**Kick-off: air cylinder assembly for a slit valve door**

Workshops that keep older 200 mm wafer tools running need a new pneumatic cylinder assembly to open and shut the slit valve door of the transfer chamber. It bolts up from below over an opening in the chamber floor. We expect 400 a year. We are a precision turning and milling shop: no moulds or casting dies, and each unit is assembled by hand.

**It must fit**
- Chamber floor: flat, at 45° to the door's travel. Eight M5 threads lie in two rows 108.6 mm apart, 27 and 77.5 mm up and down the slope from the point where the travel axis crosses the floor. The 3.53 mm cord seal runs close round the opening on a rounded track, 100.4 × 128.4 mm outside, centred 9.8 mm up the slope.
- Door axle: 10.3 mm pivot hole in front, 6.35 mm behind, 12.7 mm between them, and a No. 10 lock screw 13 mm to each side. Measured along the travel from the crossing point, the pivot is at 113 mm open and 152 mm on the door's seat.
- Air: two 3/8 NPT ports at the back.

**Targets**
- Press the door shut with at least 2,400 N at 0.6 MPa; bear 1.0 MPa in a fault.
- Stroke in 0.5 to 1.5 s; last one million strokes.
- Carry a 1.5 kg door and 50 N of side load at the pivot, and keep the door within 1° of square.
- Chamber at 1e-8 mbar, with wafer chips about and no lubricant allowed inside.
- Work at 10 to 60 °C. The floor is baked at 120 °C; whatever cannot bear that must come off with the chamber still sealed.
- Reach no more than 180 mm below the crossing point, along the travel.
- Weigh under 6.5 kg, since one person holds it up.
- Give separate 24 V signals for open and shut.

**Design reasoning**

**What the door asks for**

The door needs 39 mm of travel. I take a 40 mm stroke, so the door meets its seat 1 mm before the cylinder meets its own stop and all the thrust goes into the door seal. A 63 mm bore gives 3,117 mm² × 0.6 MPa = 1,870 N, which is too little. An 80 mm bore gives 5,027 × 0.6 = 3,016 N, and a tenth lost to friction still leaves about 2,700 N. In a fault at 1.0 MPa the same piston pushes with 5,027 N, so I size the load path for that.

**Getting motion into the vacuum**

A rod sliding through an O-ring would carry air and grease into the chamber at each stroke. At 1e-8 mbar that rules it out, so the moving wall has to be a bellows. The door pivot fixes its room: between the fixed flange and the moving head I have 55 mm with the door open and 95 mm at full stroke. A formed bellows gives up about a third of its free length, so 40 mm of travel would need 120 mm free and 80 mm squeezed. That does not fit. An edge-welded bellows does, 44.5 mm outside and 27 mm inside, in 17-4PH stainless, which can be age-hardened after welding. It is never stretched beyond its free length.

Everything that slides then lies in air. The space inside the bellows breathes through a 3.3 mm hole in the flange, plate and bush, and out through a notch under the plate.

A long thin bellows with air inside and vacuum outside can buckle. The shaft also needs a bearing for the side load: the brief's 50 N, and 10 N from the door's weight at 45°. One part does both jobs: a PEEK bush that stands up inside the bellows, 0.5 mm clear of it, over 52 of its 95 mm at full stroke. Its 75.5 mm bore keeps the nose reaction to 60 × 145 / 75.5 = 115 N. A bush ending at the flange would have a 23.5 mm bore, see 370 N and let the bore's play swing the door three times as far. PEEK runs dry and bears the bake.

Two flats on the shaft slide in a 12 mm slot in the bush, so the door cannot turn and twist the bellows. The clearance is 0.09 mm after chroming, and the flats bear 6.7 mm from the axis: 0.045 / 6.7 is 0.4° each way. One dowel squares both flange and bush to the plate.

**A cylinder short enough, and one that unhooks**

The rod's travel and the joint take 70 mm under the crossing point. A catalogue ISO 15552 cylinder of this bore and stroke is 168 mm long over its covers, which makes 238 mm against 180 allowed. My own is 91 mm: an 8 mm closed end, a 5 mm pad, a 20 mm piston, 40 mm of stroke, and 18 mm for the rod cover and its retaining ring. The total is 161.5 mm.

A rod screwed rigidly to the shaft would make cylinder and bush fight over alignment, and the cylinder could not come off for the bake. Instead the shaft ends in a button that lies in a T-slot across the rod's nose, with 0.5 mm of float each way. Take out four bolts, slide the cylinder 22 mm back, and it drops away closed, with its switches. The vacuum seals are not touched.

Thrust passes through the button's 8 mm neck: 5,027 / 50.3 = 100 MPa in the fault if the push is straight, below the yield of 316L at about 170 MPa. This is the slenderest section between piston and head.

**A level seat on a sloping floor**

The bellows flange needs a round seat square to the shaft, but the floor slopes at 45°. A seat sunk wholly below the slope would lie lower than the rod's nose at full stroke. So the plate carries a hump that rises through the opening, with the seat on top and a pocket for the joint beneath. A wedge under the plate takes the cylinder.

The plate holds about 0.65 dm³ of metal. In stainless that alone is 5 kg; in 6061-T6 it is 1.7 kg. The chamber groove is 2.7 mm deep, which squeezes the 3.53 mm cord by 24%.

At 45°, the fault thrust splits into 3,555 N off the floor and 3,555 N along it. Eight M5 screws at 4 kN each, with friction of 0.15, hold 0.15 × (32,000 − 3,555) = 4,270 N along it. The screws must therefore be torqued, to a figure still to be worked out that leaves 4 kN each after scatter, settling and the bake.

**Keeping chips out of the folds**

Two thin 304 sleeves telescope round the bellows with a 1.6 mm radial gap, so nothing rubs in vacuum. They still overlap by 3.5 mm at full stroke. The lower one springs onto the flange and pulls off for wiping; the upper one is held to the head by two vented screws.

**Making 400 a year**

- The body is a solid 6063-T6 extrusion, sawn, bored blind, honed and anodised. One section gives the lugs, port rib and switch rails; the blind bore needs a run-out for the hone.
- The plate is milled from billet, with its seal face and groove in one set-up.
- Cover, piston, rod, shaft, flange, bush and sleeves are turned, then milled where needed. Rod and shaft are ground and hard chromed.
- The head is milled from a turned 316L blank. Head and flange each have a 0.4 mm lip for the bellows weld. The bellows itself is made of stamped diaphragms, edge-welded, aged and helium tested.
- Seals, rod bush, wear band, magnets, retaining ring, screws, fittings and reed switches are bought.

**Order of assembly**

Shaft, head, bellows and flange are welded into one cartridge, in a jig that squares the fork to the dowel hole. The dowel and O-ring go into the plate, then the cartridge from above. The guide bush slides in from below and both are screwed up. Piston and rod go into the body, followed by the cover and its ring, and the closed cylinder is leak tested. The T-slot hooks over the button and four M8 bolts go in. Sleeves, fittings, switches and plugs follow.

**Check against the brief**

- Floor, axle and port interfaces: met. The floor holes lie at ±27 and ±77.5 mm in rows 108.6 mm apart, the fork's gap is 12.7 mm, and two 3/8 NPT ports face back. The pivot runs from 113 to 153 mm and meets the seat at 152.
- Closing force: 3,016 N in theory, about 2,700 N expected; to be tested.
- 1.0 MPa: not met yet. The thinnest wall under pressure, 4.1 mm behind the ports, sees only 40.5 / 4.1 = 10 MPa. The shaft neck sees 100 MPa in a straight push, but a rod that presses askew, on the edge of the button's 8 mm flat, adds up to 5,027 × 4 / 50.3 = 400 MPa of bending there, past yield. The button needs a domed end before release; its 11.9 mm width leaves no room for a neck thick enough.
- Stroke time: 1.4 litres of free air through a 1.5 mm orifice takes about 0.8 s; to be tested. At 50 mm/s some 3 kg lands with 0.004 J, so I fit no cushion.
- One million strokes: to be tested.
- Door and side load: to be tested. They put 115 N on the bush nose, which bends the PEEK by about 0.1 mm, within its 0.5 mm gap to the bellows. But the middle of the fork lies 1.35 mm off the shaft's axis, so 3,016 N of closing thrust can add about 54 N.
- Squareness: to be tested. The slot allows 0.4° each way when new; the dowel's fit, the weld, the play of the floor screws in their holes and wear over a million dry strokes add to that, and must be summed against the 1° before release.
- 1e-8 mbar: to be tested with helium.
- No lubricant in the chamber: met, since nothing of mine rubs there.
- Wafer chips: to be tested. The sleeves always overlap, but a 0.7 mm gap stays open round the fork's fingers, and needs a shield if the buyer's chips can pass it.
- 10 to 60 °C: to be tested; NBR, FKM and PEEK all suit it.
- Bake: to be tested. The cylinder comes off with the chamber sealed. What stays is metal, FKM, PEEK and the screws' locking compound, which must be a grade for 120 °C. The bush then grows about 0.08 mm more than its steel bore, against a gap of 0.04 mm, so it binds while hot. Nothing moves then, but the bush must come back free, or that gap must be widened.
- Depth: met, 161.5 mm against 180.
- Mass: met, about 5 kg from the volumes against 6.5.
- Signals: one reed switch for each end. I estimate 7 mT at the reed against 3 mT to pull in; to be tested.

Some hazards stay open. Only air holds the door shut; there is no latch. If air fails under vacuum, the atmosphere in the bellows pushes the door towards shut with about 1,000 mm² × 0.1 MPa = 100 N, so the robot must move only on the "open" signal. I must ask the buyer whether the tool ensures this and can do without a latch. With no door fitted, the shaft must be held whenever the cylinder is off and the chamber is pumped down; a clamp for that isn't in the model yet.

design.py (build123d, millimetres) builds the pieces and their assembly, and ends with product, the parts list, where each made piece names the folder of its shop programs. Its other words: bodies: what moves as one, the first standing still; joins: how the copies of a body hold; joints: a tree, each at 0 in the pose drawn; holds_by: the pair that keeps a setting, or hand, or load; flexible: thin and springy; stops: copies that meet at the end of a range; springs: their two ends; order: each copy with the way it comes from, and how far; show: about six seconds of the product at work; along: threaded on before the wire is fixed; part_of: the larger machine; in_place: wound, tied or threaded where it sits; yearly: how many are made in a year; spec: the ratings, loads, sizes and flows of such a product; harnesses: wires and cables with their ends, holds and runs, cut to length.

FILE: design.py
"""Slit valve door actuator: an air cylinder that drives a forked head through a welded bellows."""
from math import cos, radians, tan

from build123d import *


# Cylinder body
BORE = 80
STROKE = 40  # the door seats at 39; open, it clears the tool's own slot, up to 22 high
BODY_W, BODY_L, WAIST_W = 98, 91, 91
LUG_ROOT, LUG_FLAT, LUG_CHAMFER, LUG_Z = 28, 32, 4.7, 31
RELIEF_SQUARE, RELIEF_R = 106, 29.7
BOLT_SQUARE, BOLT_D, BOLT_PITCH, BOLT_L, BOLT_HOLE, WASHER_T = 77, 8, 1.25, 75, 9, 2
LUG_BORE_D, LUG_BORE_L = 16, 8
SLOT_X, SLOT_W, SLOT_D, SLOT_SINK = 21.2, 3, 4.2, 2.5
RAIL_W, RAIL_GAP, RAIL_LIP = 8.4, 3.8, 1.5
RAIL_ROOM, RAIL_DEPTH = 5.7, 4  # takes a DIN 562 M3 nut
RIB_W, RIB_Y = 26, 62  # port rib at the back
PORT_D, PORT_CORE, PORT_PITCH = 16.8, 14.7, 1.411  # 3/8-18 NPT, at the middle of its taper
PORT_GRIP, PORT_L = 10.3, 14.6  # L1 + L3 of ASME B1.20.1, and the depth with the tap's lead
PORTS_Z, ORIFICE_D = (12.5, 73.5), 1.5  # the orifices slow a stroke to about 0.8 s
END_T, END_D, END_R, HONE_D, HONE_W = 8, 79.5, 2, 81, 4  # closed rear end and the hone's run-out
MOUTH_D, SEAT_D, SEAT_L = 82, 81, 16  # each step lets the next seal pass unsqueezed
LEAD_IN, LEAD_ANGLE, NOSE_ANGLE = 0.5, 30, 15
LEAD_L = LEAD_IN / tan(radians(LEAD_ANGLE))
RING_D, RING_T, RING_GROOVE, RING_EDGE = 85.5, 2.5, 2.65, 6.5  # DIN 472 82 x 2.5
LEAD_INS = [(SEAT_D, BODY_L - SEAT_L), (MOUTH_D, BODY_L - RING_EDGE - RING_GROOVE), (MOUTH_D + 2 * LEAD_IN, BODY_L)]

# Rod cover, piston and rod
COVER_D, COVER_T = SEAT_D - 0.12, 6.7  # pushed home, the cover lies 0.25 under the ring's groove
COVER_GROOVE_D, COVER_GROOVE_W = 77.8, 2.7
HUB_D, HUB_UP, HUB_BORE = 43.5, 15.2, 25.3  # the hub ends just under the body's face
ROD_BUSH_D, ROD_BUSH_L = 28, 10
ROD_SEAL_D, ROD_SEAL_W, ROD_SEAL_Z = 29.2, 3.3, 1.5
PISTON_D, PISTON_T, PAD_D, PAD_H, ROD_SINK = BORE - 0.5, 20, 40, 5, 2
SPANNER_X, SPANNER_D, SPANNER_L = 15, 5, 6  # two holes for a pin spanner
MAGNET_D, MAGNET_W, MAGNET_Z, SIDE_PLAY = 69, 5.2, 16, 0.2  # gives 7 mT along a reed on the rail
SEAL_D, SEAL_W, SEAL_Z = 74, 4.7, 9.5
BAND_D, BAND_W, BAND_Z = 77, 4.2, 3.6
ROD_SIZE, ROD_L, NOSE_D, NOSE_L = 25, 76, 23.5, 12  # the slotted nose passes the rod seal without touching
ROD_D = ROD_SIZE - 0.08
PISTON_THREAD, PISTON_PITCH, ROD_STUD_L = 12, 1.25, 22

# Floating joint: a button on the shaft lies in a T-slot across the rod's nose
BUTTON_T, BUTTON_CROWN, NECK_D, NECK_L = 5, 0.5, 8, 6
CLAW_T, FLOAT, BACKLASH = 5, 0.5, 0.1
UNHOOK = 22  # the unbolted cylinder slides this far back and comes off whole

# Angled plate; v runs up its face from the rod's axis
SLOPE, FACE_Z = 45, 161.5
PLATE_W, PLATE_L, PLATE_T, PLATE_R, PLATE_CHAMFER = 120.6, 165.6, 14, 6, 0.6
HOLE_X, HOLES_V, HOLE_D, HOLE_SINK = 54.3, (-77.5, -27, 27, 77.5), 5.5, 6.2
TRACK_W, TRACK_L, TRACK_V, TRACK_R = 100.4, 128.4, 9.8, 15
TRACK_GAP, TRACK_DEPTH = 4.3, 2.7  # for the chamber's O-ring, AS568 200 series, cord 3.53
CHANNEL_V, CHANNEL_W = 31, 4
HUMP_W, HUMP_Y, HUMP_R, HUMP_H, HUMP_TOP, HUMP_FILLET = 66.5, -32, 9.5, 31.75, 180, 2
SPOT_D, SPOT_Z = 55, 179.5
NOTCH_W, NOTCH_H, NOTCH_R, TOE_Y = 56.5, 6.3, 3, -41
NOTCH_END = -12  # vents the pocket
WEDGE_W, CEILING_Z, BOLT_TAP_L = 94, 169.5, 16
POCKET_D, BAY_W, BAY_H = 46, 28, 59  # the bay takes the rod as it unhooks, at any point of its stroke
GLAND_D, GLAND_W, GLAND_DEPTH = 47, 2.7, 1.5  # for a 43 x 2 O-ring
FACE = Plane(Pos(0, 0, FACE_Z) * Rot(SLOPE, 0, 0))
NORMAL = Axis(FACE.origin, FACE.z_dir)
HEEL_V = WEDGE_W / 2 / cos(radians(SLOPE)) - PLATE_T * tan(radians(SLOPE))

# Feedthrough
SHAFT_SIZE, SHAFT_FLATS_L, RUN_OUT_R = 18, 74, 3
KEY_T, KEY_D, KEY_SLOT_W, KEY_SLOT_L, KEY_SLOT_R, KEY_NOTCH = 12, 44, 12, 21, 3.5, 8
SHAFT_D, SHAFT_FLATS = SHAFT_SIZE - 0.08, KEY_SLOT_W - 0.12  # as ground; the chrome adds 0.03
GUIDE_BORE, BUSH_L, BUSH_NOSE_D = 26, 75.5, 24
BUSH_D = GUIDE_BORE - 0.04
FLANGE_D, FLANGE_T, RECESS_D, RECESS_L = 48.6, 10.5, 40, 1
SCREW_CIRCLE, SCREW_D, SCREW_PITCH, SCREW_HOLE, SCREW_TAP_L, SCREW_WASHER_T = 35, 4, 0.7, 4.5, 7.5, 0.8
PIN_D, PIN_L, PIN_TIGHT, PIN_SLIP, PIN_DEPTH = 4.01, 20, 3.98, 4.03, 7  # ISO 2338 4 m6
VENT_D = 3.3
BELLOWS_D, BELLOWS_BORE, BELLOWS_FOOT, BELLOWS_L = 44.5, 27, 13.5, 55  # at full stroke the bush still reaches past its middle
LIP_T, LIP_GROOVE_D, LIP_GROOVE_W = 0.4, 42, 2.6
SOCKET_D, SOCKET_L, FLOOR_Z = 12, 7, 11.5
TENON_D, TENON_L = SOCKET_D - 0.04, SOCKET_L - 0.5

# Head, from its underside
HEAD_D, HEAD_H, FLAT_Y, FINGER_T = 44.5, 35.5, -14.3, 6.6
FORK_GAP, REAR_W, REAR_H = 12.7, 18, 34
REAR_Y = FLAT_Y + FINGER_T + FORK_GAP
PIVOT_Z, PIVOT_D, REAR_PIVOT_D = 26.5, 10.3, 6.35
LOCK_X, LOCK_D, LOCK_BORE_D, LOCK_BORE_L = 13, 5.5, 8.3, 3.5  # for ASME B18.3 No. 10 socket screws

# Sleeves
LOWER_D, LOWER_L, LOWER_WALL, FOOT_CHAMFER, SLIT_W, SLIT_L = 50.8, 76, 0.8, (0.5, 1.6), 0.6, 7
LOWER_BORE = LOWER_D - 2 * LOWER_WALL
LANDS, LAND_D, LAND_W, LAND_L = 3, LOWER_BORE + 0.08, 5, 3.5  # the foot springs over them and pulls off at about 50 N
UPPER_D, UPPER_L, CAP_D, CAP_TOP = 56.5, 44.4, 38, 52.6
UPPER_BORE, CAP_UNDER, CAP_CORNER = 54, 47.5, (4, 3.2)
WINDOW_GAP, WINDOW_R = 0.7, 1.3
CAP_SCREW_X, CAP_SCREW_Y, CAP_SCREW_D, CAP_PITCH, CAP_TAP_L = 11, -1.4, 3, 0.5, 6
CAP_HOLE, CAP_SINK = 3.4, 6.72  # ISO 10642 M3

# Switches and leads
SWITCH_L, SWITCH_W, SWITCH_H, TAB_L, TAB_T = 22, 10, 8, 7, 4.5
LEAD_D, LEAD_Y = 3.4, 2.5
PLUG_W, PLUG_T, PLUG_L = 9.6, 5.4, 19.6
TIE_W, TIE_T = 2.5, 1

# Heights in the product, rod retracted
RING_Z = BODY_L - RING_EDGE - RING_T
ROD_COVER_Z = RING_Z - COVER_T
PISTON_Z = END_T + PAD_H
HUB_DOWN = ROD_COVER_Z - PISTON_Z - PISTON_T - STROKE
ROD_Z = PISTON_Z + PISTON_T - ROD_SINK
SHAFT_Z = ROD_Z + ROD_L - CLAW_T - BUTTON_T
BELLOWS_Z = SPOT_Z + BELLOWS_FOOT
HEAD_Z = BELLOWS_Z + BELLOWS_L
SHAFT_L = HEAD_Z - SHAFT_Z
UPPER_Z = HEAD_Z + FLOOR_Z - CAP_UNDER

BOLTS = [(p.position.X, p.position.Y) for p in GridLocations(BOLT_SQUARE, BOLT_SQUARE, 2, 2)]
STATIONS = [(p.position.X, p.position.Y) for p in PolarLocations(SCREW_CIRCLE / 2, 8)]
SCREWS, BUSH_SCREWS, DOWEL, VENT = STATIONS[1::2], STATIONS[::4], STATIONS[2], STATIONS[6]
CAP_SCREWS = [(-CAP_SCREW_X, CAP_SCREW_Y), (CAP_SCREW_X, CAP_SCREW_Y)]
STANDING = (Align.CENTER, Align.CENTER, Align.MIN)
BEHIND, BEFORE = (Align.CENTER, Align.MIN), (Align.CENTER, Align.MAX)
OVER = (180, 0, 0)
CUT = Mode.SUBTRACT


def turned(*points, mode=Mode.ADD):
    """Revolves an outline of (diameter, z) points about z."""
    with BuildSketch(Plane.XZ) as section:
        Polygon(*[(d / 2, z) for d, z in points], align=None)
    revolve(section.sketch, Axis.Z, mode=mode)


def ring(bore, d, z, height, mode=Mode.ADD):
    turned((bore, z), (d, z), (d, z + height), (bore, z + height), mode=mode)


def groove(bore, d, middle, width):
    ring(bore, d, middle - width / 2, width, CUT)


def tapped(d, pitch, length, core=None):
    """A blind thread, drilled two pitches deeper."""
    CounterBoreHole((core or round(d - pitch, 1)) / 2, d / 2, length, length + 2 * pitch)


def taper(d, nose):
    """Length of a lead-in cone between two diameters."""
    return (d - nose) / 2 / tan(radians(NOSE_ANGLE))


def rims(part, d, *heights):
    """The round edges of a diameter at these heights."""
    return [e for e in part.edges().filter_by(GeomType.CIRCLE)
            if abs(2 * e.radius - d) < 0.001 and any(abs(e.arc_center.Z - z) < 0.001 for z in heights)]


def body_section():
    """The extrusion's outline: four lugs, eight switch slots, three rails and the port rib."""
    out, waist = BODY_W / 2, WAIST_W / 2
    with BuildSketch() as section:
        Rectangle(WAIST_W, WAIST_W)
        Rectangle(RIB_W, RIB_Y, align=BEHIND)
        with PolarLocations(0, 4):
            Polygon((waist, LUG_ROOT), (out, LUG_FLAT), (out, out - LUG_CHAMFER),
                    (out - LUG_CHAMFER, out), (LUG_FLAT, out), (LUG_ROOT, waist), align=None)
        with PolarLocations(waist - SLOT_SINK, 4), Locations((0, -SLOT_X), (0, SLOT_X)):
            Circle(SLOT_D / 2, mode=CUT)
            Rectangle(SLOT_D, SLOT_W, align=(Align.MIN, Align.CENTER), mode=CUT)
        inward = (Align.MAX, Align.CENTER)
        with PolarLocations(out, 3, 180, 270):
            Rectangle(RAIL_DEPTH, RAIL_W, align=inward)
            Rectangle(RAIL_DEPTH, RAIL_GAP, align=inward, mode=CUT)
            with Locations((-RAIL_LIP, 0)):
                Rectangle(RAIL_DEPTH - RAIL_LIP, RAIL_ROOM, align=inward, mode=CUT)
    return section.sketch


def make_body():
    with BuildPart() as body:
        extrude(body_section(), BODY_L)
        ring(0, END_D, END_T, BODY_L, CUT)
        fillet(rims(body, END_D, END_T), END_R)
        ring(0, HONE_D, END_T + END_R, HONE_W, CUT)
        ring(0, BORE, END_T + END_R, BODY_L, CUT)
        for d, z in LEAD_INS:
            turned((0, z - LEAD_L), (d - 2 * LEAD_IN, z - LEAD_L), (d, z), (d, z + SEAT_L), (0, z + SEAT_L), mode=CUT)
        ring(0, RING_D, BODY_L - RING_EDGE, -RING_GROOVE, CUT)
        with GridLocations(RELIEF_SQUARE, RELIEF_SQUARE, 2, 2):
            Cylinder(RELIEF_R, LUG_Z, align=STANDING, mode=CUT)
        with Locations((0, 0, BODY_L)), Locations(*BOLTS):
            CounterBoreHole(BOLT_HOLE / 2, LUG_BORE_D / 2, LUG_BORE_L)
        with Locations(*[Plane((0, RIB_Y, z), z_dir=(0, 1, 0)) for z in PORTS_Z]):
            tapped(PORT_D, PORT_PITCH, PORT_L, PORT_CORE)
            Hole(ORIFICE_D / 2, RIB_Y)
    return body.part


def make_rod_cover():
    with BuildPart() as cover:
        ring(0, COVER_D, 0, COVER_T)
        groove(COVER_GROOVE_D, COVER_D, COVER_T / 2, COVER_GROOVE_W)
        ring(0, HUB_D, -HUB_DOWN, HUB_DOWN + HUB_UP)  # stops the piston below, carries the bush above
        with Locations((0, 0, HUB_UP)):
            CounterBoreHole(HUB_BORE / 2, ROD_BUSH_D / 2, ROD_BUSH_L)
        groove(0, ROD_SEAL_D, ROD_SEAL_Z, ROD_SEAL_W)
    return cover.part


def make_piston():
    with BuildPart() as piston:
        ring(0, PISTON_D, 0, PISTON_T)
        ring(0, PAD_D, 0, -PAD_H)
        groove(MAGNET_D, PISTON_D, MAGNET_Z, MAGNET_W)
        groove(SEAL_D, PISTON_D, SEAL_Z, SEAL_W)
        groove(BAND_D, PISTON_D, BAND_Z, BAND_W)
        with Locations((0, 0, PISTON_T)):
            CounterBoreHole(PISTON_THREAD / 2, ROD_SIZE / 2, ROD_SINK)
        with Locations((-SPANNER_X, 0, -PAD_H), (SPANNER_X, 0, -PAD_H)):
            Cylinder(SPANNER_D / 2, SPANNER_L, align=STANDING, mode=CUT)
    return piston.part


def neck(d, pitch):
    """Diameter and length of a thread's relief."""
    return round(d - 1.5 * pitch, 1), 2 * pitch


def stud(d, pitch, length):
    """A threaded stud with its relief, below z = 0."""
    neck_d, neck_l = neck(d, pitch)
    turned((0, 0), (0, -length), (neck_d, -length), (d, (d - neck_d) / 2 - length),
           (d, -neck_l), (neck_d, -neck_l), (neck_d, 0))


def make_rod():
    nose = ROD_L - NOSE_L
    with BuildPart() as rod:
        turned((0, 0), (ROD_D, 0), (ROD_D, nose - taper(ROD_D, NOSE_D)), (NOSE_D, nose), (NOSE_D, ROD_L), (0, ROD_L))
        stud(PISTON_THREAD, PISTON_PITCH, ROD_STUD_L)
        with BuildSketch(Plane.XZ), Locations((0, ROD_L - CLAW_T)):
            Rectangle(NECK_D + 2 * FLOAT, CLAW_T, align=BEHIND)
            Rectangle(KEY_SLOT_W + 2 * FLOAT, BUTTON_T + BACKLASH, align=BEFORE)
        extrude(amount=ROD_D, both=True, mode=CUT)
    return rod.part


def make_shaft():
    with BuildPart() as shaft:
        turned((0, 0), (NECK_D, 0), (SHAFT_D - 2 * LEAD_IN, BUTTON_CROWN), (SHAFT_D, BUTTON_CROWN + LEAD_L),
               (SHAFT_D, SHAFT_L), (0, SHAFT_L))
        ring(NECK_D, SHAFT_D, BUTTON_T, NECK_L, CUT)
        ring(0, TENON_D, SHAFT_L, TENON_L)
        with BuildSketch(Plane.XZ), GridLocations(SHAFT_FLATS + 2 * RUN_OUT_R, 0, 2, 1):
            SlotCenterToCenter(2 * SHAFT_FLATS_L, 2 * RUN_OUT_R, rotation=90)
        extrude(amount=SHAFT_D, both=True, mode=CUT)
    return shaft.part


def on_face(v, height=0):
    """(y, z) of a point v up the plate's face and a height above it."""
    point = FACE.from_local_coords((0, v, height))
    return point.Y, point.Z


def make_plate():
    with BuildPart() as hump:
        with BuildSketch(Plane.XY.offset(BODY_L)), Locations((0, HUMP_Y)):
            RectangleRounded(HUMP_W, HUMP_W, HUMP_R, align=BEHIND)
        extrude(amount=PLATE_L)
        split(bisect_by=FACE)
        split(bisect_by=FACE.offset(HUMP_H), keep=Keep.BOTTOM)
    with BuildPart() as above_hump:
        with Locations((0, 0, HUMP_TOP)):
            Box(PLATE_W, PLATE_L, PLATE_L, align=STANDING)
        split(bisect_by=FACE)
    with BuildPart() as plate:
        with BuildSketch(FACE):
            RectangleRounded(PLATE_W, PLATE_L, PLATE_R)
        extrude(amount=-PLATE_T)
        chamfer(plate.faces().filter_by(FACE).sort_by(NORMAL)[1].edges(), PLATE_CHAMFER)
        add(hump.part)
        fillet(plate.faces().filter_by(FACE).sort_by(NORMAL)[1].inner_wires()[0].edges(), HUMP_FILLET)
        add(above_hump.part, mode=CUT)
        # Wedge that the cylinder is bolted to
        heel = on_face(HEEL_V, -PLATE_T)
        with BuildSketch(Plane.YZ):
            Polygon((TOE_Y, BODY_L), (heel[0], BODY_L), heel, on_face(-PLATE_L / 2, -PLATE_T), align=None)
        extrude(amount=WEDGE_W / 2, both=True)
        # Chamber face: seal track, leak-check channel and screw holes
        with BuildSketch(FACE), Locations((0, TRACK_V)):
            RectangleRounded(TRACK_W, TRACK_L, TRACK_R)
            RectangleRounded(TRACK_W - 2 * TRACK_GAP, TRACK_L - 2 * TRACK_GAP, TRACK_R - TRACK_GAP, mode=CUT)
        extrude(amount=-TRACK_DEPTH, mode=CUT)
        with BuildSketch(Plane.YZ), Locations(on_face(CHANNEL_V, -CHANNEL_W / 2)):
            Rectangle(CHANNEL_W, CHANNEL_W, align=(Align.MAX, Align.MIN))
        extrude(amount=PLATE_W, both=True, mode=CUT)
        with Locations(FACE), Locations(*[(x, v) for x in (-HOLE_X, HOLE_X) for v in HOLES_V]):
            CounterSinkHole(HOLE_D / 2, HOLE_SINK / 2, PLATE_T, 90)
        # Seat of the shaft guide
        ring(0, SPOT_D, SPOT_Z, SPOT_D, CUT)
        ring(GLAND_D - 2 * GLAND_W, GLAND_D, SPOT_Z, -GLAND_DEPTH, CUT)
        with BuildSketch(Plane.XY.offset(CEILING_Z)):
            Circle(GUIDE_BORE / 2)
            for d, places in ((SCREW_HOLE, SCREWS), (SCREW_D, BUSH_SCREWS), (PIN_TIGHT, [DOWEL]), (VENT_D, [VENT])):
                with Locations(*places):
                    Circle(d / 2)
        extrude(amount=SPOT_Z - CEILING_Z, mode=CUT)
        # Air side: pocket, bay, bolt threads and vent notch
        ring(0, POCKET_D, BODY_L, CEILING_Z - BODY_L, CUT)
        with BuildSketch(Plane.XY.offset(BODY_L)):
            SlotCenterPoint((0, UNHOOK / 2), (0, UNHOOK), BAY_W)
        extrude(amount=BAY_H, mode=CUT)
        with Locations(Location((0, 0, BODY_L), OVER)), Locations(*BOLTS):
            tapped(BOLT_D, BOLT_PITCH, BOLT_TAP_L)
        with BuildPart(mode=CUT) as notch:
            with BuildSketch(Plane.XY.offset(BODY_L)), Locations((0, NOTCH_END)):
                RectangleRounded(NOTCH_W, NOTCH_W, 2 * NOTCH_R, align=BEFORE)
            extrude(amount=NOTCH_H)
            fillet(notch.edges().group_by(Axis.Z)[-1], NOTCH_R)
    return plate.part


def make_guide():
    land_top = LAND_L + taper(LAND_D, FLANGE_D)
    with BuildPart() as guide:
        turned((0, 0), (LAND_D, 0), (LAND_D, LAND_L), (FLANGE_D, land_top), (0, land_top))
        with BuildSketch(), PolarLocations(0, LANDS):
            Rectangle(LAND_D, LAND_W, align=(Align.MIN, Align.CENTER))
        extrude(amount=FLANGE_T, mode=Mode.INTERSECT)
        ring(0, FLANGE_D, 0, FLANGE_T)
        ring(0, BELLOWS_D, 0, BELLOWS_FOOT)
        ring(LIP_GROOVE_D, BELLOWS_D, FLANGE_T, LIP_GROOVE_W, CUT)  # leaves a weld lip
        with Locations((0, 0, BELLOWS_FOOT)):
            CounterBoreHole(GUIDE_BORE / 2, RECESS_D / 2, RECESS_L)
        with Locations(Rot(*OVER)), Locations(*SCREWS):
            tapped(SCREW_D, SCREW_PITCH, SCREW_TAP_L)
        with Locations(DOWEL):
            Cylinder(PIN_SLIP / 2, PIN_DEPTH, align=STANDING, mode=CUT)
        with Locations(VENT):  # the bellows breathes through the recess and this hole
            Hole(VENT_D / 2)
    return guide.part


def make_guide_bush():
    """Bears the shaft inside, steadies the bellows outside and keys the shaft's flats; it draws out on the air side."""
    with BuildPart() as bush:
        turned((0, 0), (0, -KEY_T), (KEY_D, -KEY_T), (KEY_D, 0), (BUSH_D, 0), (BUSH_D, BUSH_L - taper(BUSH_D, BUSH_NOSE_D)),
               (BUSH_NOSE_D, BUSH_L), (SHAFT_SIZE + 2 * LEAD_IN, BUSH_L), (SHAFT_SIZE, BUSH_L - LEAD_L), (SHAFT_SIZE, 0))
        with BuildSketch(Plane.XY.offset(-KEY_T)):
            RectangleRounded(KEY_SLOT_W, KEY_SLOT_L, KEY_SLOT_R)
            for d, places in ((SCREW_HOLE, BUSH_SCREWS), (PIN_SLIP, [DOWEL]), (VENT_D, [VENT])):
                with Locations(*places):
                    Circle(d / 2)
            with PolarLocations(KEY_D / 2, 4, 45):  # room for the heads of the guide's screws
                SlotCenterToCenter(KEY_D - SCREW_CIRCLE, KEY_NOTCH)
        extrude(amount=KEY_T + 1, mode=CUT)
    return bush.part


def make_bellows():
    return make_tube(BELLOWS_BORE, BELLOWS_D, BELLOWS_L)  # the envelope of its welded diaphragms


def front_finger():
    with BuildSketch() as finger:
        Circle(HEAD_D / 2)
        with Locations((0, FLAT_Y)):
            Rectangle(HEAD_D, FINGER_T, align=BEHIND, mode=Mode.INTERSECT)
    return finger.sketch


def rear_finger():
    with BuildSketch() as finger, Locations((0, REAR_Y)):
        Rectangle(REAR_W, FINGER_T, align=BEHIND)
    return finger.sketch


def make_head():
    with BuildPart() as head:
        ring(0, HEAD_D, 0, FLOOR_Z)
        ring(LIP_GROOVE_D, HEAD_D, LIP_T, LIP_GROOVE_W, CUT)  # leaves a weld lip
        ring(0, SOCKET_D, 0, SOCKET_L, CUT)
        extrude(Pos(0, 0, FLOOR_Z) * front_finger(), HEAD_H - FLOOR_Z)
        extrude(Pos(0, 0, FLOOR_Z) * rear_finger(), REAR_H - FLOOR_Z)
        with Locations(Plane.XZ.offset(-FLAT_Y)):  # the door axle's pivot and its two lock screws
            with Locations((0, PIVOT_Z)):
                CounterBoreHole(REAR_PIVOT_D / 2, PIVOT_D / 2, FINGER_T)
            with Locations((-LOCK_X, PIVOT_Z), (LOCK_X, PIVOT_Z)):
                CounterBoreHole(LOCK_D / 2, LOCK_BORE_D / 2, LOCK_BORE_L)
        with Locations((0, 0, FLOOR_Z)), Locations(*CAP_SCREWS):
            tapped(CAP_SCREW_D, CAP_PITCH, CAP_TAP_L)
    return head.part


def make_lower_sleeve():
    across, up = FOOT_CHAMFER
    with BuildPart() as sleeve:
        turned((LOWER_BORE, 0), (LOWER_D - 2 * across, 0), (LOWER_D, up), (LOWER_D, LOWER_L), (LOWER_BORE, LOWER_L))
        with PolarLocations(LOWER_BORE / 2, 4):
            Box(SLIT_L, SLIT_W, SLIT_L, align=STANDING, mode=CUT)
    return sleeve.part


def windows():
    """The two openings through which the fork's fingers pass the cap."""
    with BuildSketch() as openings:
        add([front_finger(), rear_finger()])
        offset(amount=WINDOW_GAP, kind=Kind.INTERSECTION)
        fillet(openings.vertices(), WINDOW_R)
    return openings.sketch


def make_upper_sleeve():
    across, down = CAP_CORNER
    with BuildPart() as sleeve:
        turned((UPPER_BORE, 0), (UPPER_D, 0), (UPPER_D, UPPER_L), (CAP_D, CAP_TOP), (0, CAP_TOP),
               (0, CAP_UNDER), (UPPER_BORE - 2 * across, CAP_UNDER), (UPPER_BORE, CAP_UNDER - down))
        extrude(windows(), CAP_TOP, mode=CUT)
        with Locations((0, 0, CAP_TOP)), Locations(*CAP_SCREWS):
            CounterSinkHole(CAP_HOLE / 2, CAP_SINK / 2, counter_sink_angle=90)
    return sleeve.part


# Bought parts

def make_tube(bore, d, length):
    with BuildPart() as tube:
        ring(bore, d, 0, length)
    return tube.part


def make_magnet():
    with BuildPart() as half:
        ring(MAGNET_D + 0.1, BORE - 1, 0, MAGNET_W - SIDE_PLAY)
        split(bisect_by=Plane.YZ.offset(SIDE_PLAY))
    return half.part


def make_o_ring(bore, cord):
    with BuildPart() as seal:
        Torus((bore + cord) / 2, cord / 2)
    return seal.part


def hexagon(flats, z, height, mode=Mode.ADD):
    with BuildSketch(Plane.XY.offset(z)) as section:
        RegularPolygon(flats / 2, 6, major_radius=False)
    extrude(section.sketch, height, mode=mode)


def make_socket_screw(d, length, head, key):
    with BuildPart() as screw:
        ring(0, d, 0, -length)
        ring(0, head, 0, d)
        chamfer(rims(screw, head, d), d / 10)
        hexagon(key, d, -0.55 * d, CUT)
    return screw.part


def make_vented_screw():
    cone = (CAP_SINK - CAP_SCREW_D) / 2
    with BuildPart() as screw:
        turned((0.8, 0), (0.8, -10), (CAP_SCREW_D, -10), (CAP_SCREW_D, -cone), (CAP_SINK, 0))
        hexagon(2, 0, -1.3, CUT)
    return screw.part


def make_retaining_ring():
    with BuildPart() as clip:
        with BuildSketch():
            Circle(RING_D / 2)
            with Locations((0, 1.5)):
                Circle(RING_D / 2 - 5.5, mode=CUT)
            with PolarLocations(RING_D / 2 - 5, 2, 72, 72):
                Circle(4.2)
                Circle(1.5, mode=CUT)
            Rectangle(18, RING_D, align=BEHIND, mode=CUT)
        extrude(amount=RING_T)
    return clip.part


def make_fitting():
    with BuildPart() as fitting:
        ring(0, PORT_D, -PORT_GRIP, PORT_GRIP + 1.5)
        hexagon(19, 1.5, 9)
        ring(0, 11, 10.5, 4)
        with Locations((0, 0, 14.5)):
            CounterBoreHole(2.3, 3, 15)
    return fitting.part


def make_switch():
    with BuildPart() as switch:
        Box(SWITCH_L, SWITCH_W, SWITCH_H, align=STANDING)
        chamfer(switch.edges().filter_by(Axis.X).group_by(Axis.Z)[-1], 1)
        Box(6, RAIL_GAP - 0.3, 2)  # tongue in the rail
        with Locations(((TAB_L - SWITCH_L) / 2, 0, TAB_T)):
            Box(TAB_L, SWITCH_W, SWITCH_H, align=STANDING, mode=CUT)
            Hole(1.6)
    return switch.part


def make_rail_nut():
    with BuildPart() as nut:
        with BuildSketch():
            Rectangle(5.5, 5.5)
            Circle(1.5, mode=CUT)
        extrude(amount=-1.8)
    return nut.part


def make_plug():
    with BuildPart() as plug:
        Box(PLUG_W, PLUG_T, PLUG_L, align=STANDING)
        with Locations((0, 0, PLUG_L)), GridLocations(4.2, 0, 2, 1):
            Box(3, 3, PLUG_L, mode=CUT)
        with Locations((0, PLUG_T / 2, PLUG_L / 2)):  # latch
            Box(3.4, 3, 10)
    return plug.part


def make_tie(leads):
    span = leads * LEAD_D
    with BuildPart() as tie:
        with BuildSketch():
            SlotOverall(span + 2 * TIE_T, LEAD_D + 2 * TIE_T)
            SlotOverall(span, LEAD_D, mode=CUT)
        extrude(amount=TIE_W / 2, both=True)
        with Locations((-(span + TIE_T) / 2, 0)):
            Box(4.5, 4, 4.5, align=(Align.MAX, Align.CENTER, Align.CENTER))
    return tie.part


# The lower switch reports "open" and its lead points up; the upper reports "shut" and its lead points down.
SWITCHES = [Plane((-BODY_W / 2, 0, PISTON_Z + MAGNET_Z + lift - way * TAB_L / 2), x_dir=(0, 0, way), z_dir=(-1, 0, 0)).location
            for lift, way in ((0, 1), (STROKE, -1))]
TABS = [place * Pos((TAB_L - SWITCH_L) / 2, 0) for place in SWITCHES]
RED_PLUG = Location((-60.3, 16.7, 135.5), (0, -11, 0))  # both plugs hang on their leads
BLACK_PLUG = Location((-58, -9, 29), (180, 23, 0))
FRONT_TIE = Location((-53.5, -36, 57))
REAR_TIE = Location((-62.5, -9, 58), (0, 0, 90))

if __name__ == "__main__":
    fitting, magnet, cap_screw = make_fitting(), make_magnet(), make_vented_screw()
    bolt, washer = make_socket_screw(BOLT_D, BOLT_L, 13, 6), make_tube(8.1, 12.7, WASHER_T)
    guide_screw, bush_screw = make_socket_screw(SCREW_D, 16, 7, 3), make_socket_screw(SCREW_D, 20, 7, 3)
    bush_washer = make_tube(4.3, 9, SCREW_WASHER_T)
    switch, switch_screw, rail_nut = make_switch(), make_socket_screw(3, 8, 5.5, 2.5), make_rail_nut()
    band = make_tube(BAND_D, BORE - 0.1, BAND_W - SIDE_PLAY)
    assembly = Compound(children=[
        Location() * make_body(),  # Cylinder body-1
        Location((0, 0, ROD_COVER_Z)) * make_rod_cover(),  # Rod cover-1
        Location((0, 0, ROD_COVER_Z + COVER_T / 2)) * make_o_ring(77.5, 2),  # Cover O-ring-1
        Location((0, 0, RING_Z)) * make_retaining_ring(),  # Retaining ring-1
        Location((0, 0, ROD_COVER_Z + HUB_UP - ROD_BUSH_L)) * make_tube(ROD_SIZE, ROD_BUSH_D + 0.04, ROD_BUSH_L),  # Rod bush-1
        Location((0, 0, ROD_COVER_Z + ROD_SEAL_Z)) * make_o_ring(24.5, 2.5),  # Rod seal-1
        Location((0, 0, PISTON_Z)) * make_piston(),  # Piston-1
        *[Location((0, 0, PISTON_Z + MAGNET_Z - MAGNET_W / 2), (0, 0, turn)) * magnet for turn in (0, 180)],  # Magnet ring
        Location((0, 0, PISTON_Z + SEAL_Z)) * make_o_ring(SEAL_D, 3.5),  # Piston seal-1
        Location((0, 0, PISTON_Z + BAND_Z - BAND_W / 2)) * band,  # Wear band-1
        Location((0, 0, ROD_Z)) * make_rod(),  # Piston rod-1
        Location() * make_plate(),  # Angled plate-1
        *[Location((x, y, LUG_Z - WASHER_T)) * washer for x, y in BOLTS],  # Lock washer
        *[Location((x, y, LUG_Z - WASHER_T), OVER) * bolt for x, y in BOLTS],  # Mounting bolt
        Location((0, 0, SPOT_Z - GLAND_DEPTH / 2)) * make_o_ring(43, 2),  # Guide O-ring-1
        Location((0, 0, SPOT_Z)) * make_guide(),  # Shaft guide-1
        Location((*DOWEL, (CEILING_Z + SPOT_Z - PIN_L) / 2)) * make_tube(0, PIN_D, PIN_L),  # Dowel-1
        *[Location((x, y, CEILING_Z), OVER) * guide_screw for x, y in SCREWS],  # Guide screw
        Location((0, 0, CEILING_Z)) * make_guide_bush(),  # Guide bush-1
        *[Location((x, y, CEILING_Z - KEY_T), OVER) * bush_washer for x, y in BUSH_SCREWS],  # Bush washer
        *[Location((x, y, CEILING_Z - KEY_T - SCREW_WASHER_T), OVER) * bush_screw for x, y in BUSH_SCREWS],  # Bush screw
        Location((0, 0, SHAFT_Z)) * make_shaft(),  # Shaft-1
        Location((0, 0, BELLOWS_Z)) * make_bellows(),  # Bellows-1
        Location((0, 0, HEAD_Z)) * make_head(),  # Head-1
        Location((0, 0, SPOT_Z), (0, 0, 49)) * make_lower_sleeve(),  # Lower sleeve-1
        Location((0, 0, UPPER_Z)) * make_upper_sleeve(),  # Upper sleeve-1
        *[Location((x, y, UPPER_Z + CAP_TOP)) * cap_screw for x, y in CAP_SCREWS],  # Vented screw
        *[Location((0, RIB_Y, z), (-90, 0, 0)) * fitting for z in PORTS_Z],  # Air fitting
        *[place * switch for place in SWITCHES],  # Reed switch
        *[place * Pos(0, 0, TAB_T) * switch_screw for place in TABS],  # Switch screw
        *[place * Pos(0, 0, -RAIL_LIP) * rail_nut for place in TABS],  # Rail nut
        RED_PLUG * make_plug(),  # Red plug-1
        BLACK_PLUG * make_plug(),  # Black plug-1
        *[place * make_tie(2) for place in (FRONT_TIE, REAR_TIE)],  # Cable tie
    ])


def point(place, x=0, y=0, z=0):
    return list((place * Pos(x, y, z)).position)


def switch_lead(signal, switch, place, plug, plug_place, holds, route):
    """A switch's own two-core lead, tied into the hank and crimped into its plug."""
    return {
        "name": f"{signal} lead", "after": plug,
        "ends": {"switch": {"on": switch, "by": "lead", "at": point(place, SWITCH_L / 2, LEAD_Y, SWITCH_H / 2),
                            "out": list(place.x_axis.direction)},
                 # The plug hangs free until it goes into the tool's own socket
                 "plug": {"on": plug, "drawn": plug, "by": "Mini-Fit 2", "at": point(plug_place),
                          "out": list(-plug_place.z_axis.direction)}},
        "holds": {name: {**hold, "after": hold["by"]} for name, hold in holds.items()},
        "runs": [["switch", *route, "plug"]],
        "cables": [{"kind": "2x0.2 light grey PVC cable", "d": LEAD_D, "from": "switch", "to": "plug",
                    "cores": [["+24V", "1", "1", "brown", 0.02], [signal.upper(), "2", "2", "blue", 0.02]]}],
    }


def copies(name, count):
    return [f"{name}-{n + 1}" for n in range(count)]


def put(names, way, travel):
    return {"put": [names] if isinstance(names, str) else names, "from": way, "travel": travel}


def male(d, pitch, start, end):
    return [{"male": True, "d": d, "pitch": pitch, "from": [0, 0, start], "to": [0, 0, end]}]


UP, DOWN, LEFT, RIGHT, BACK = [0, 0, 1], [0, 0, -1], [-1, 0, 0], [1, 0, 0], [0, 1, 0]

product = {
    "name": "Slit valve door actuator",
    "yearly": 400,
    "part_of": "wafer transfer chamber",
    "pieces": {
        "Cylinder body": {"folder": "body", "material": "aluminium 6063-T6", "finish": "#9a9c8e anodised aluminium"},
        "Rod cover": {"folder": "rod_cover", "material": "aluminium 6061-T6", "finish": "#303030 anodised aluminium"},
        "Piston": {"folder": "piston", "material": "aluminium 6061-T6", "finish": "aluminium"},
        "Piston rod": {"folder": "rod", "material": "steel C45", "finish": "chrome"},
        "Angled plate": {"folder": "plate", "material": "aluminium 6061-T6", "finish": "aluminium"},
        "Shaft guide": {"folder": "guide", "material": "stainless steel 316L", "finish": "stainless steel"},
        # A bearing grade, filled with PTFE and graphite, that runs dry and bears the bake
        "Guide bush": {"folder": "guide_bush", "material": "PEEK", "finish": "black plastic"},
        "Shaft": {"folder": "shaft", "material": "stainless steel 316L", "finish": "chrome"},
        "Bellows": {"folder": "bellows", "material": "stainless steel 17-4PH", "finish": "stainless steel"},
        "Head": {"folder": "head", "material": "stainless steel 316L", "finish": "stainless steel"},
        "Lower sleeve": {"folder": "lower_sleeve", "material": "stainless steel 304", "finish": "polished stainless steel"},
        "Upper sleeve": {"folder": "upper_sleeve", "material": "stainless steel 304", "finish": "polished stainless steel"},
        "Cover O-ring": {"bought": "ORING 77.5x2", "material": "rubber NBR"},
        "Rod seal": {"bought": "ORING 24.5x2.5", "material": "rubber NBR"},
        "Piston seal": {"bought": "ORING 74x3.5", "material": "rubber NBR"},
        "Guide O-ring": {"bought": "ORING 43x2", "material": "rubber FKM"},
        "Retaining ring": {"bought": "DIN 472 internal circlip 82 x 2.5", "material": "spring steel",
                           "finish": "blackened steel", "flexible": True},
        "Rod bush": {"bought": "PTFE-lined plain bush 25 x 28 x 10", "material": "bronze", "finish": "bronze"},
        "Wear band": {"bought": "split piston guide ring 80 x 77 x 4", "material": "acetal (POM)",
                      "finish": "white plastic", "flexible": True},
        "Magnet ring": {"bought": "bonded NdFeB half ring 79 x 69 x 5, Br 0.65 T, magnetised axially",
                        "material": "magnet NdFeB", "finish": "black paint", "grams": 17},
        "Mounting bolt": {"bought": "ISO4762 M8x75", "finish": "#a98a3f zinc steel"},
        "Lock washer": {"bought": "DIN 7980 lock washer 8", "material": "spring steel", "finish": "zinc steel"},
        "Guide screw": {"bought": "ISO4762 M4x16", "material": "stainless steel 316", "finish": "stainless steel"},
        "Bush screw": {"bought": "ISO4762 M4x20", "material": "stainless steel 316", "finish": "stainless steel"},
        "Bush washer": {"bought": "ISO7089 M4", "material": "stainless steel 316", "finish": "stainless steel"},
        "Dowel": {"bought": "ISO2338 4x20", "material": "stainless steel 303", "finish": "stainless steel"},
        "Vented screw": {"bought": "vented countersunk socket screw M3 x 10", "material": "stainless steel 316",
                         "finish": "stainless steel", "threads": male(CAP_SCREW_D, CAP_PITCH, -2, -10)},
        "Air fitting": {"bought": "push-in fitting 3/8 NPT for 6 mm tube", "material": "brass", "finish": "nickel",
                        "threads": male(PORT_D, PORT_PITCH, 1.5, -PORT_GRIP)},
        "Reed switch": {"bought": "rail-mounted cylinder reed switch 24 V 20 mA, 3 mT, with lead", "material": "PBT",
                        "finish": "black plastic", "grams": 5},
        "Switch screw": {"bought": "ISO4762 M3x8"},
        "Rail nut": {"bought": "DIN 562 square nut M3", "material": "steel", "finish": "zinc steel",
                     "threads": [{"male": False, "d": 3, "pitch": 0.5, "from": [0, 0, 0], "to": [0, 0, -1.8]}]},
        "Red plug": {"bought": "crimp plug 2-pole 4.2 mm pitch, red", "material": "PA6", "finish": "#962812 plastic"},
        "Black plug": {"bought": "crimp plug 2-pole 4.2 mm pitch, black", "material": "PA6", "finish": "black plastic"},
        "Cable tie": {"bought": "cable tie 2.5 mm", "material": "PA6", "finish": "black plastic", "flexible": True},
    },
    "bodies": {
        "frame": ["Cylinder body-1"],
        "ram": ["Piston-1", *copies("Magnet ring", 2), "Piston seal-1", "Wear band-1", "Piston rod-1", "Shaft-1",
                "Head-1", "Upper sleeve-1", *copies("Vented screw", 2)],
    },
    "joins": [
        ["Retaining ring-1", "Cylinder body-1", "snap"],
        *[[half, "Piston-1", "glue"] for half in copies("Magnet ring", 2)],
        # Screwed, and locked with anaerobic compound, which also seals the piston's thread
        ["Piston rod-1", "Piston-1", "glue"],
        *[[screw, "Shaft guide-1", "glue"] for screw in copies("Guide screw", 4)],
        *[[screw, "Angled plate-1", "glue"] for screw in copies("Bush screw", 2)],
        ["Rod bush-1", "Rod cover-1", "press"],
        ["Dowel-1", "Angled plate-1", "press"],  # squares the guide above and the bush below, and so the fork
        ["Lower sleeve-1", "Shaft guide-1", "press"],  # its slit foot springs onto the lands and pulls off for cleaning
        ["Shaft-1", "Head-1", "weld"],  # TIG stitches on the air side, in a jig that squares flats, fork and dowel hole
        ["Bellows-1", "Shaft guide-1", "weld"],  # a laser edge weld; the other end is welded to the head's lip alike
    ],
    "joints": [{"name": "stroke", "type": "slide", "on": "frame", "moves": "ram", "at": [0, 0, ROD_COVER_Z],
                "axis": UP, "range": [0, STROKE], "holds_by": "load"}],  # air moves the ram and holds it at either end
    "stops": [{"joint": "stroke", "at": 0, "between": ["Piston-1", "Cylinder body-1"]},
              {"joint": "stroke", "at": STROKE, "between": ["Piston-1", "Rod cover-1"]}],
    # The bellows is a seal, squeezed when the valve is open and relaxed when it is shut; it returns nothing
    "springs": [{"copy": "Bellows-1", "from": ["frame", [0, 0, BELLOWS_Z]], "to": ["ram", [0, 0, BELLOWS_Z + BELLOWS_L]]}],
    "harnesses": [
        switch_lead("Open", "Reed switch-1", SWITCHES[0], "Black plug-1", BLACK_PLUG,
                    {"rear": {"by": "Cable tie-2", "at": point(REAR_TIE, LEAD_D / 2), "along": DOWN}},
                    [66, [-54, 14, 54], [-58, 8, 71], "rear", 28.3]),
        switch_lead("Shut", "Reed switch-2", SWITCHES[1], "Red plug-1", RED_PLUG,
                    {"inner": {"by": "Cable tie-1", "at": point(FRONT_TIE, LEAD_D / 2), "along": UP},
                     "rear": {"by": "Cable tie-2", "at": point(REAR_TIE, -LEAD_D / 2), "along": DOWN},
                     "outer": {"by": "Cable tie-1", "at": point(FRONT_TIE, -LEAD_D / 2), "along": UP}},
                    [77, [-54, -19, 32], "inner", 47, [-57, -22, 73], "rear", 61, [-59, -23, 33], "outer",
                     101, [-53, -27, 88], [-54, -3, 108]]),
    ],
    "order": [
        {"group": "cartridge", "steps": [
            {"put": ["Head-1"]}, put("Shaft-1", DOWN, 10), put("Bellows-1", DOWN, 160), put("Shaft guide-1", DOWN, 105)]},
        {"group": "feedthrough", "steps": [
            {"put": ["Angled plate-1"]}, put("Dowel-1", UP, 60), put("Guide O-ring-1", UP, 50), put("@cartridge", UP, 130),
            put("Guide bush-1", DOWN, 160), put(copies("Guide screw", 4), DOWN, 100),
            put(copies("Bush washer", 2), DOWN, 75), put(copies("Bush screw", 2), DOWN, 95)]},
        {"group": "rod cover", "steps": [
            {"put": ["Rod cover-1"]}, put("Rod bush-1", UP, 15), put("Rod seal-1", DOWN, 10), put("Cover O-ring-1", UP, 15)]},
        {"group": "piston", "steps": [
            {"put": ["Piston-1"]}, put("Piston rod-1", UP, 30), put("Magnet ring-1", RIGHT, 45), put("Magnet ring-2", LEFT, 45),
            put("Piston seal-1", DOWN, 20), put("Wear band-1", DOWN, 15)]},
        {"put": ["Cylinder body-1"]},
        put("@piston", UP, 90), put("@rod cover", UP, 40), put("Retaining ring-1", UP, 30),
        {"put": ["@feedthrough"], "path": [[0, -UNHOOK, 0], [0, 0, 30]]},  # hooks into the closed, tested cylinder
        put(copies("Lock washer", 4), DOWN, 35), put(copies("Mounting bolt", 4), DOWN, 110),
        put("Lower sleeve-1", UP, 110), put("Upper sleeve-1", UP, 80), put(copies("Vented screw", 2), UP, 35),
        put(copies("Air fitting", 2), BACK, 15),
        put(copies("Rail nut", 2), DOWN, 75), put(copies("Reed switch", 2), LEFT, 20), put(copies("Switch screw", 2), LEFT, 20),
        put(["Red plug-1", "Black plug-1"], LEFT, 25), {"put": copies("Cable tie", 2), "in_place": "tied"},
    ],
    "show": [{"move": {"stroke": end}, "seconds": 1.5} for end in (STROKE, 0, STROKE, 0)],
    "spec": {
        "mates": [
            *[["Cylinder body-1", "3/8 NPT", [0, RIB_Y, z], BACK] for z in PORTS_Z],
            # These two faces are the tool maker's own and follow no standard
            ["Angled plate-1", "chamber floor flange", list(FACE.origin), list(FACE.z_dir)],
            ["Head-1", "door axle fork", [0, FLAT_Y + FINGER_T, HEAD_Z + PIVOT_Z], BACK],
        ],
        "vacuum": ["Angled plate-1", "Guide O-ring-1", "Shaft guide-1", "Bellows-1", "Head-1",
                   "Lower sleeve-1", "Upper sleeve-1", *copies("Vented screw", 2)],
        # The cylinder unhooks with its switches for a bake, and the chamber stays sealed; what is left is metal, FKM and PEEK
        "mbar": 1e-8, "bake_c": 120, "range_c": [10, 60], "bar": 6, "wafer": 200, "volts": 24,
        "work": [{"drive": "stroke", "by": "fluid", "out": "stroke", "travel": STROKE, "newtons": 2700, "rated": 3016}],
        "loads": [{"in": "Cylinder body-1", "bar": 10},
                  {"on": "Head-1", "newtons": 3016, "way": DOWN, "at": [0, 0, HEAD_Z + PIVOT_Z]}],
        "flows": [{"of": "air", "bar": 6, "in": [0, RIB_Y + 10, z], "out": [0, BORE / 2 - 5, z], "bore": ORIFICE_D}
                  for z in PORTS_Z],
    },
}
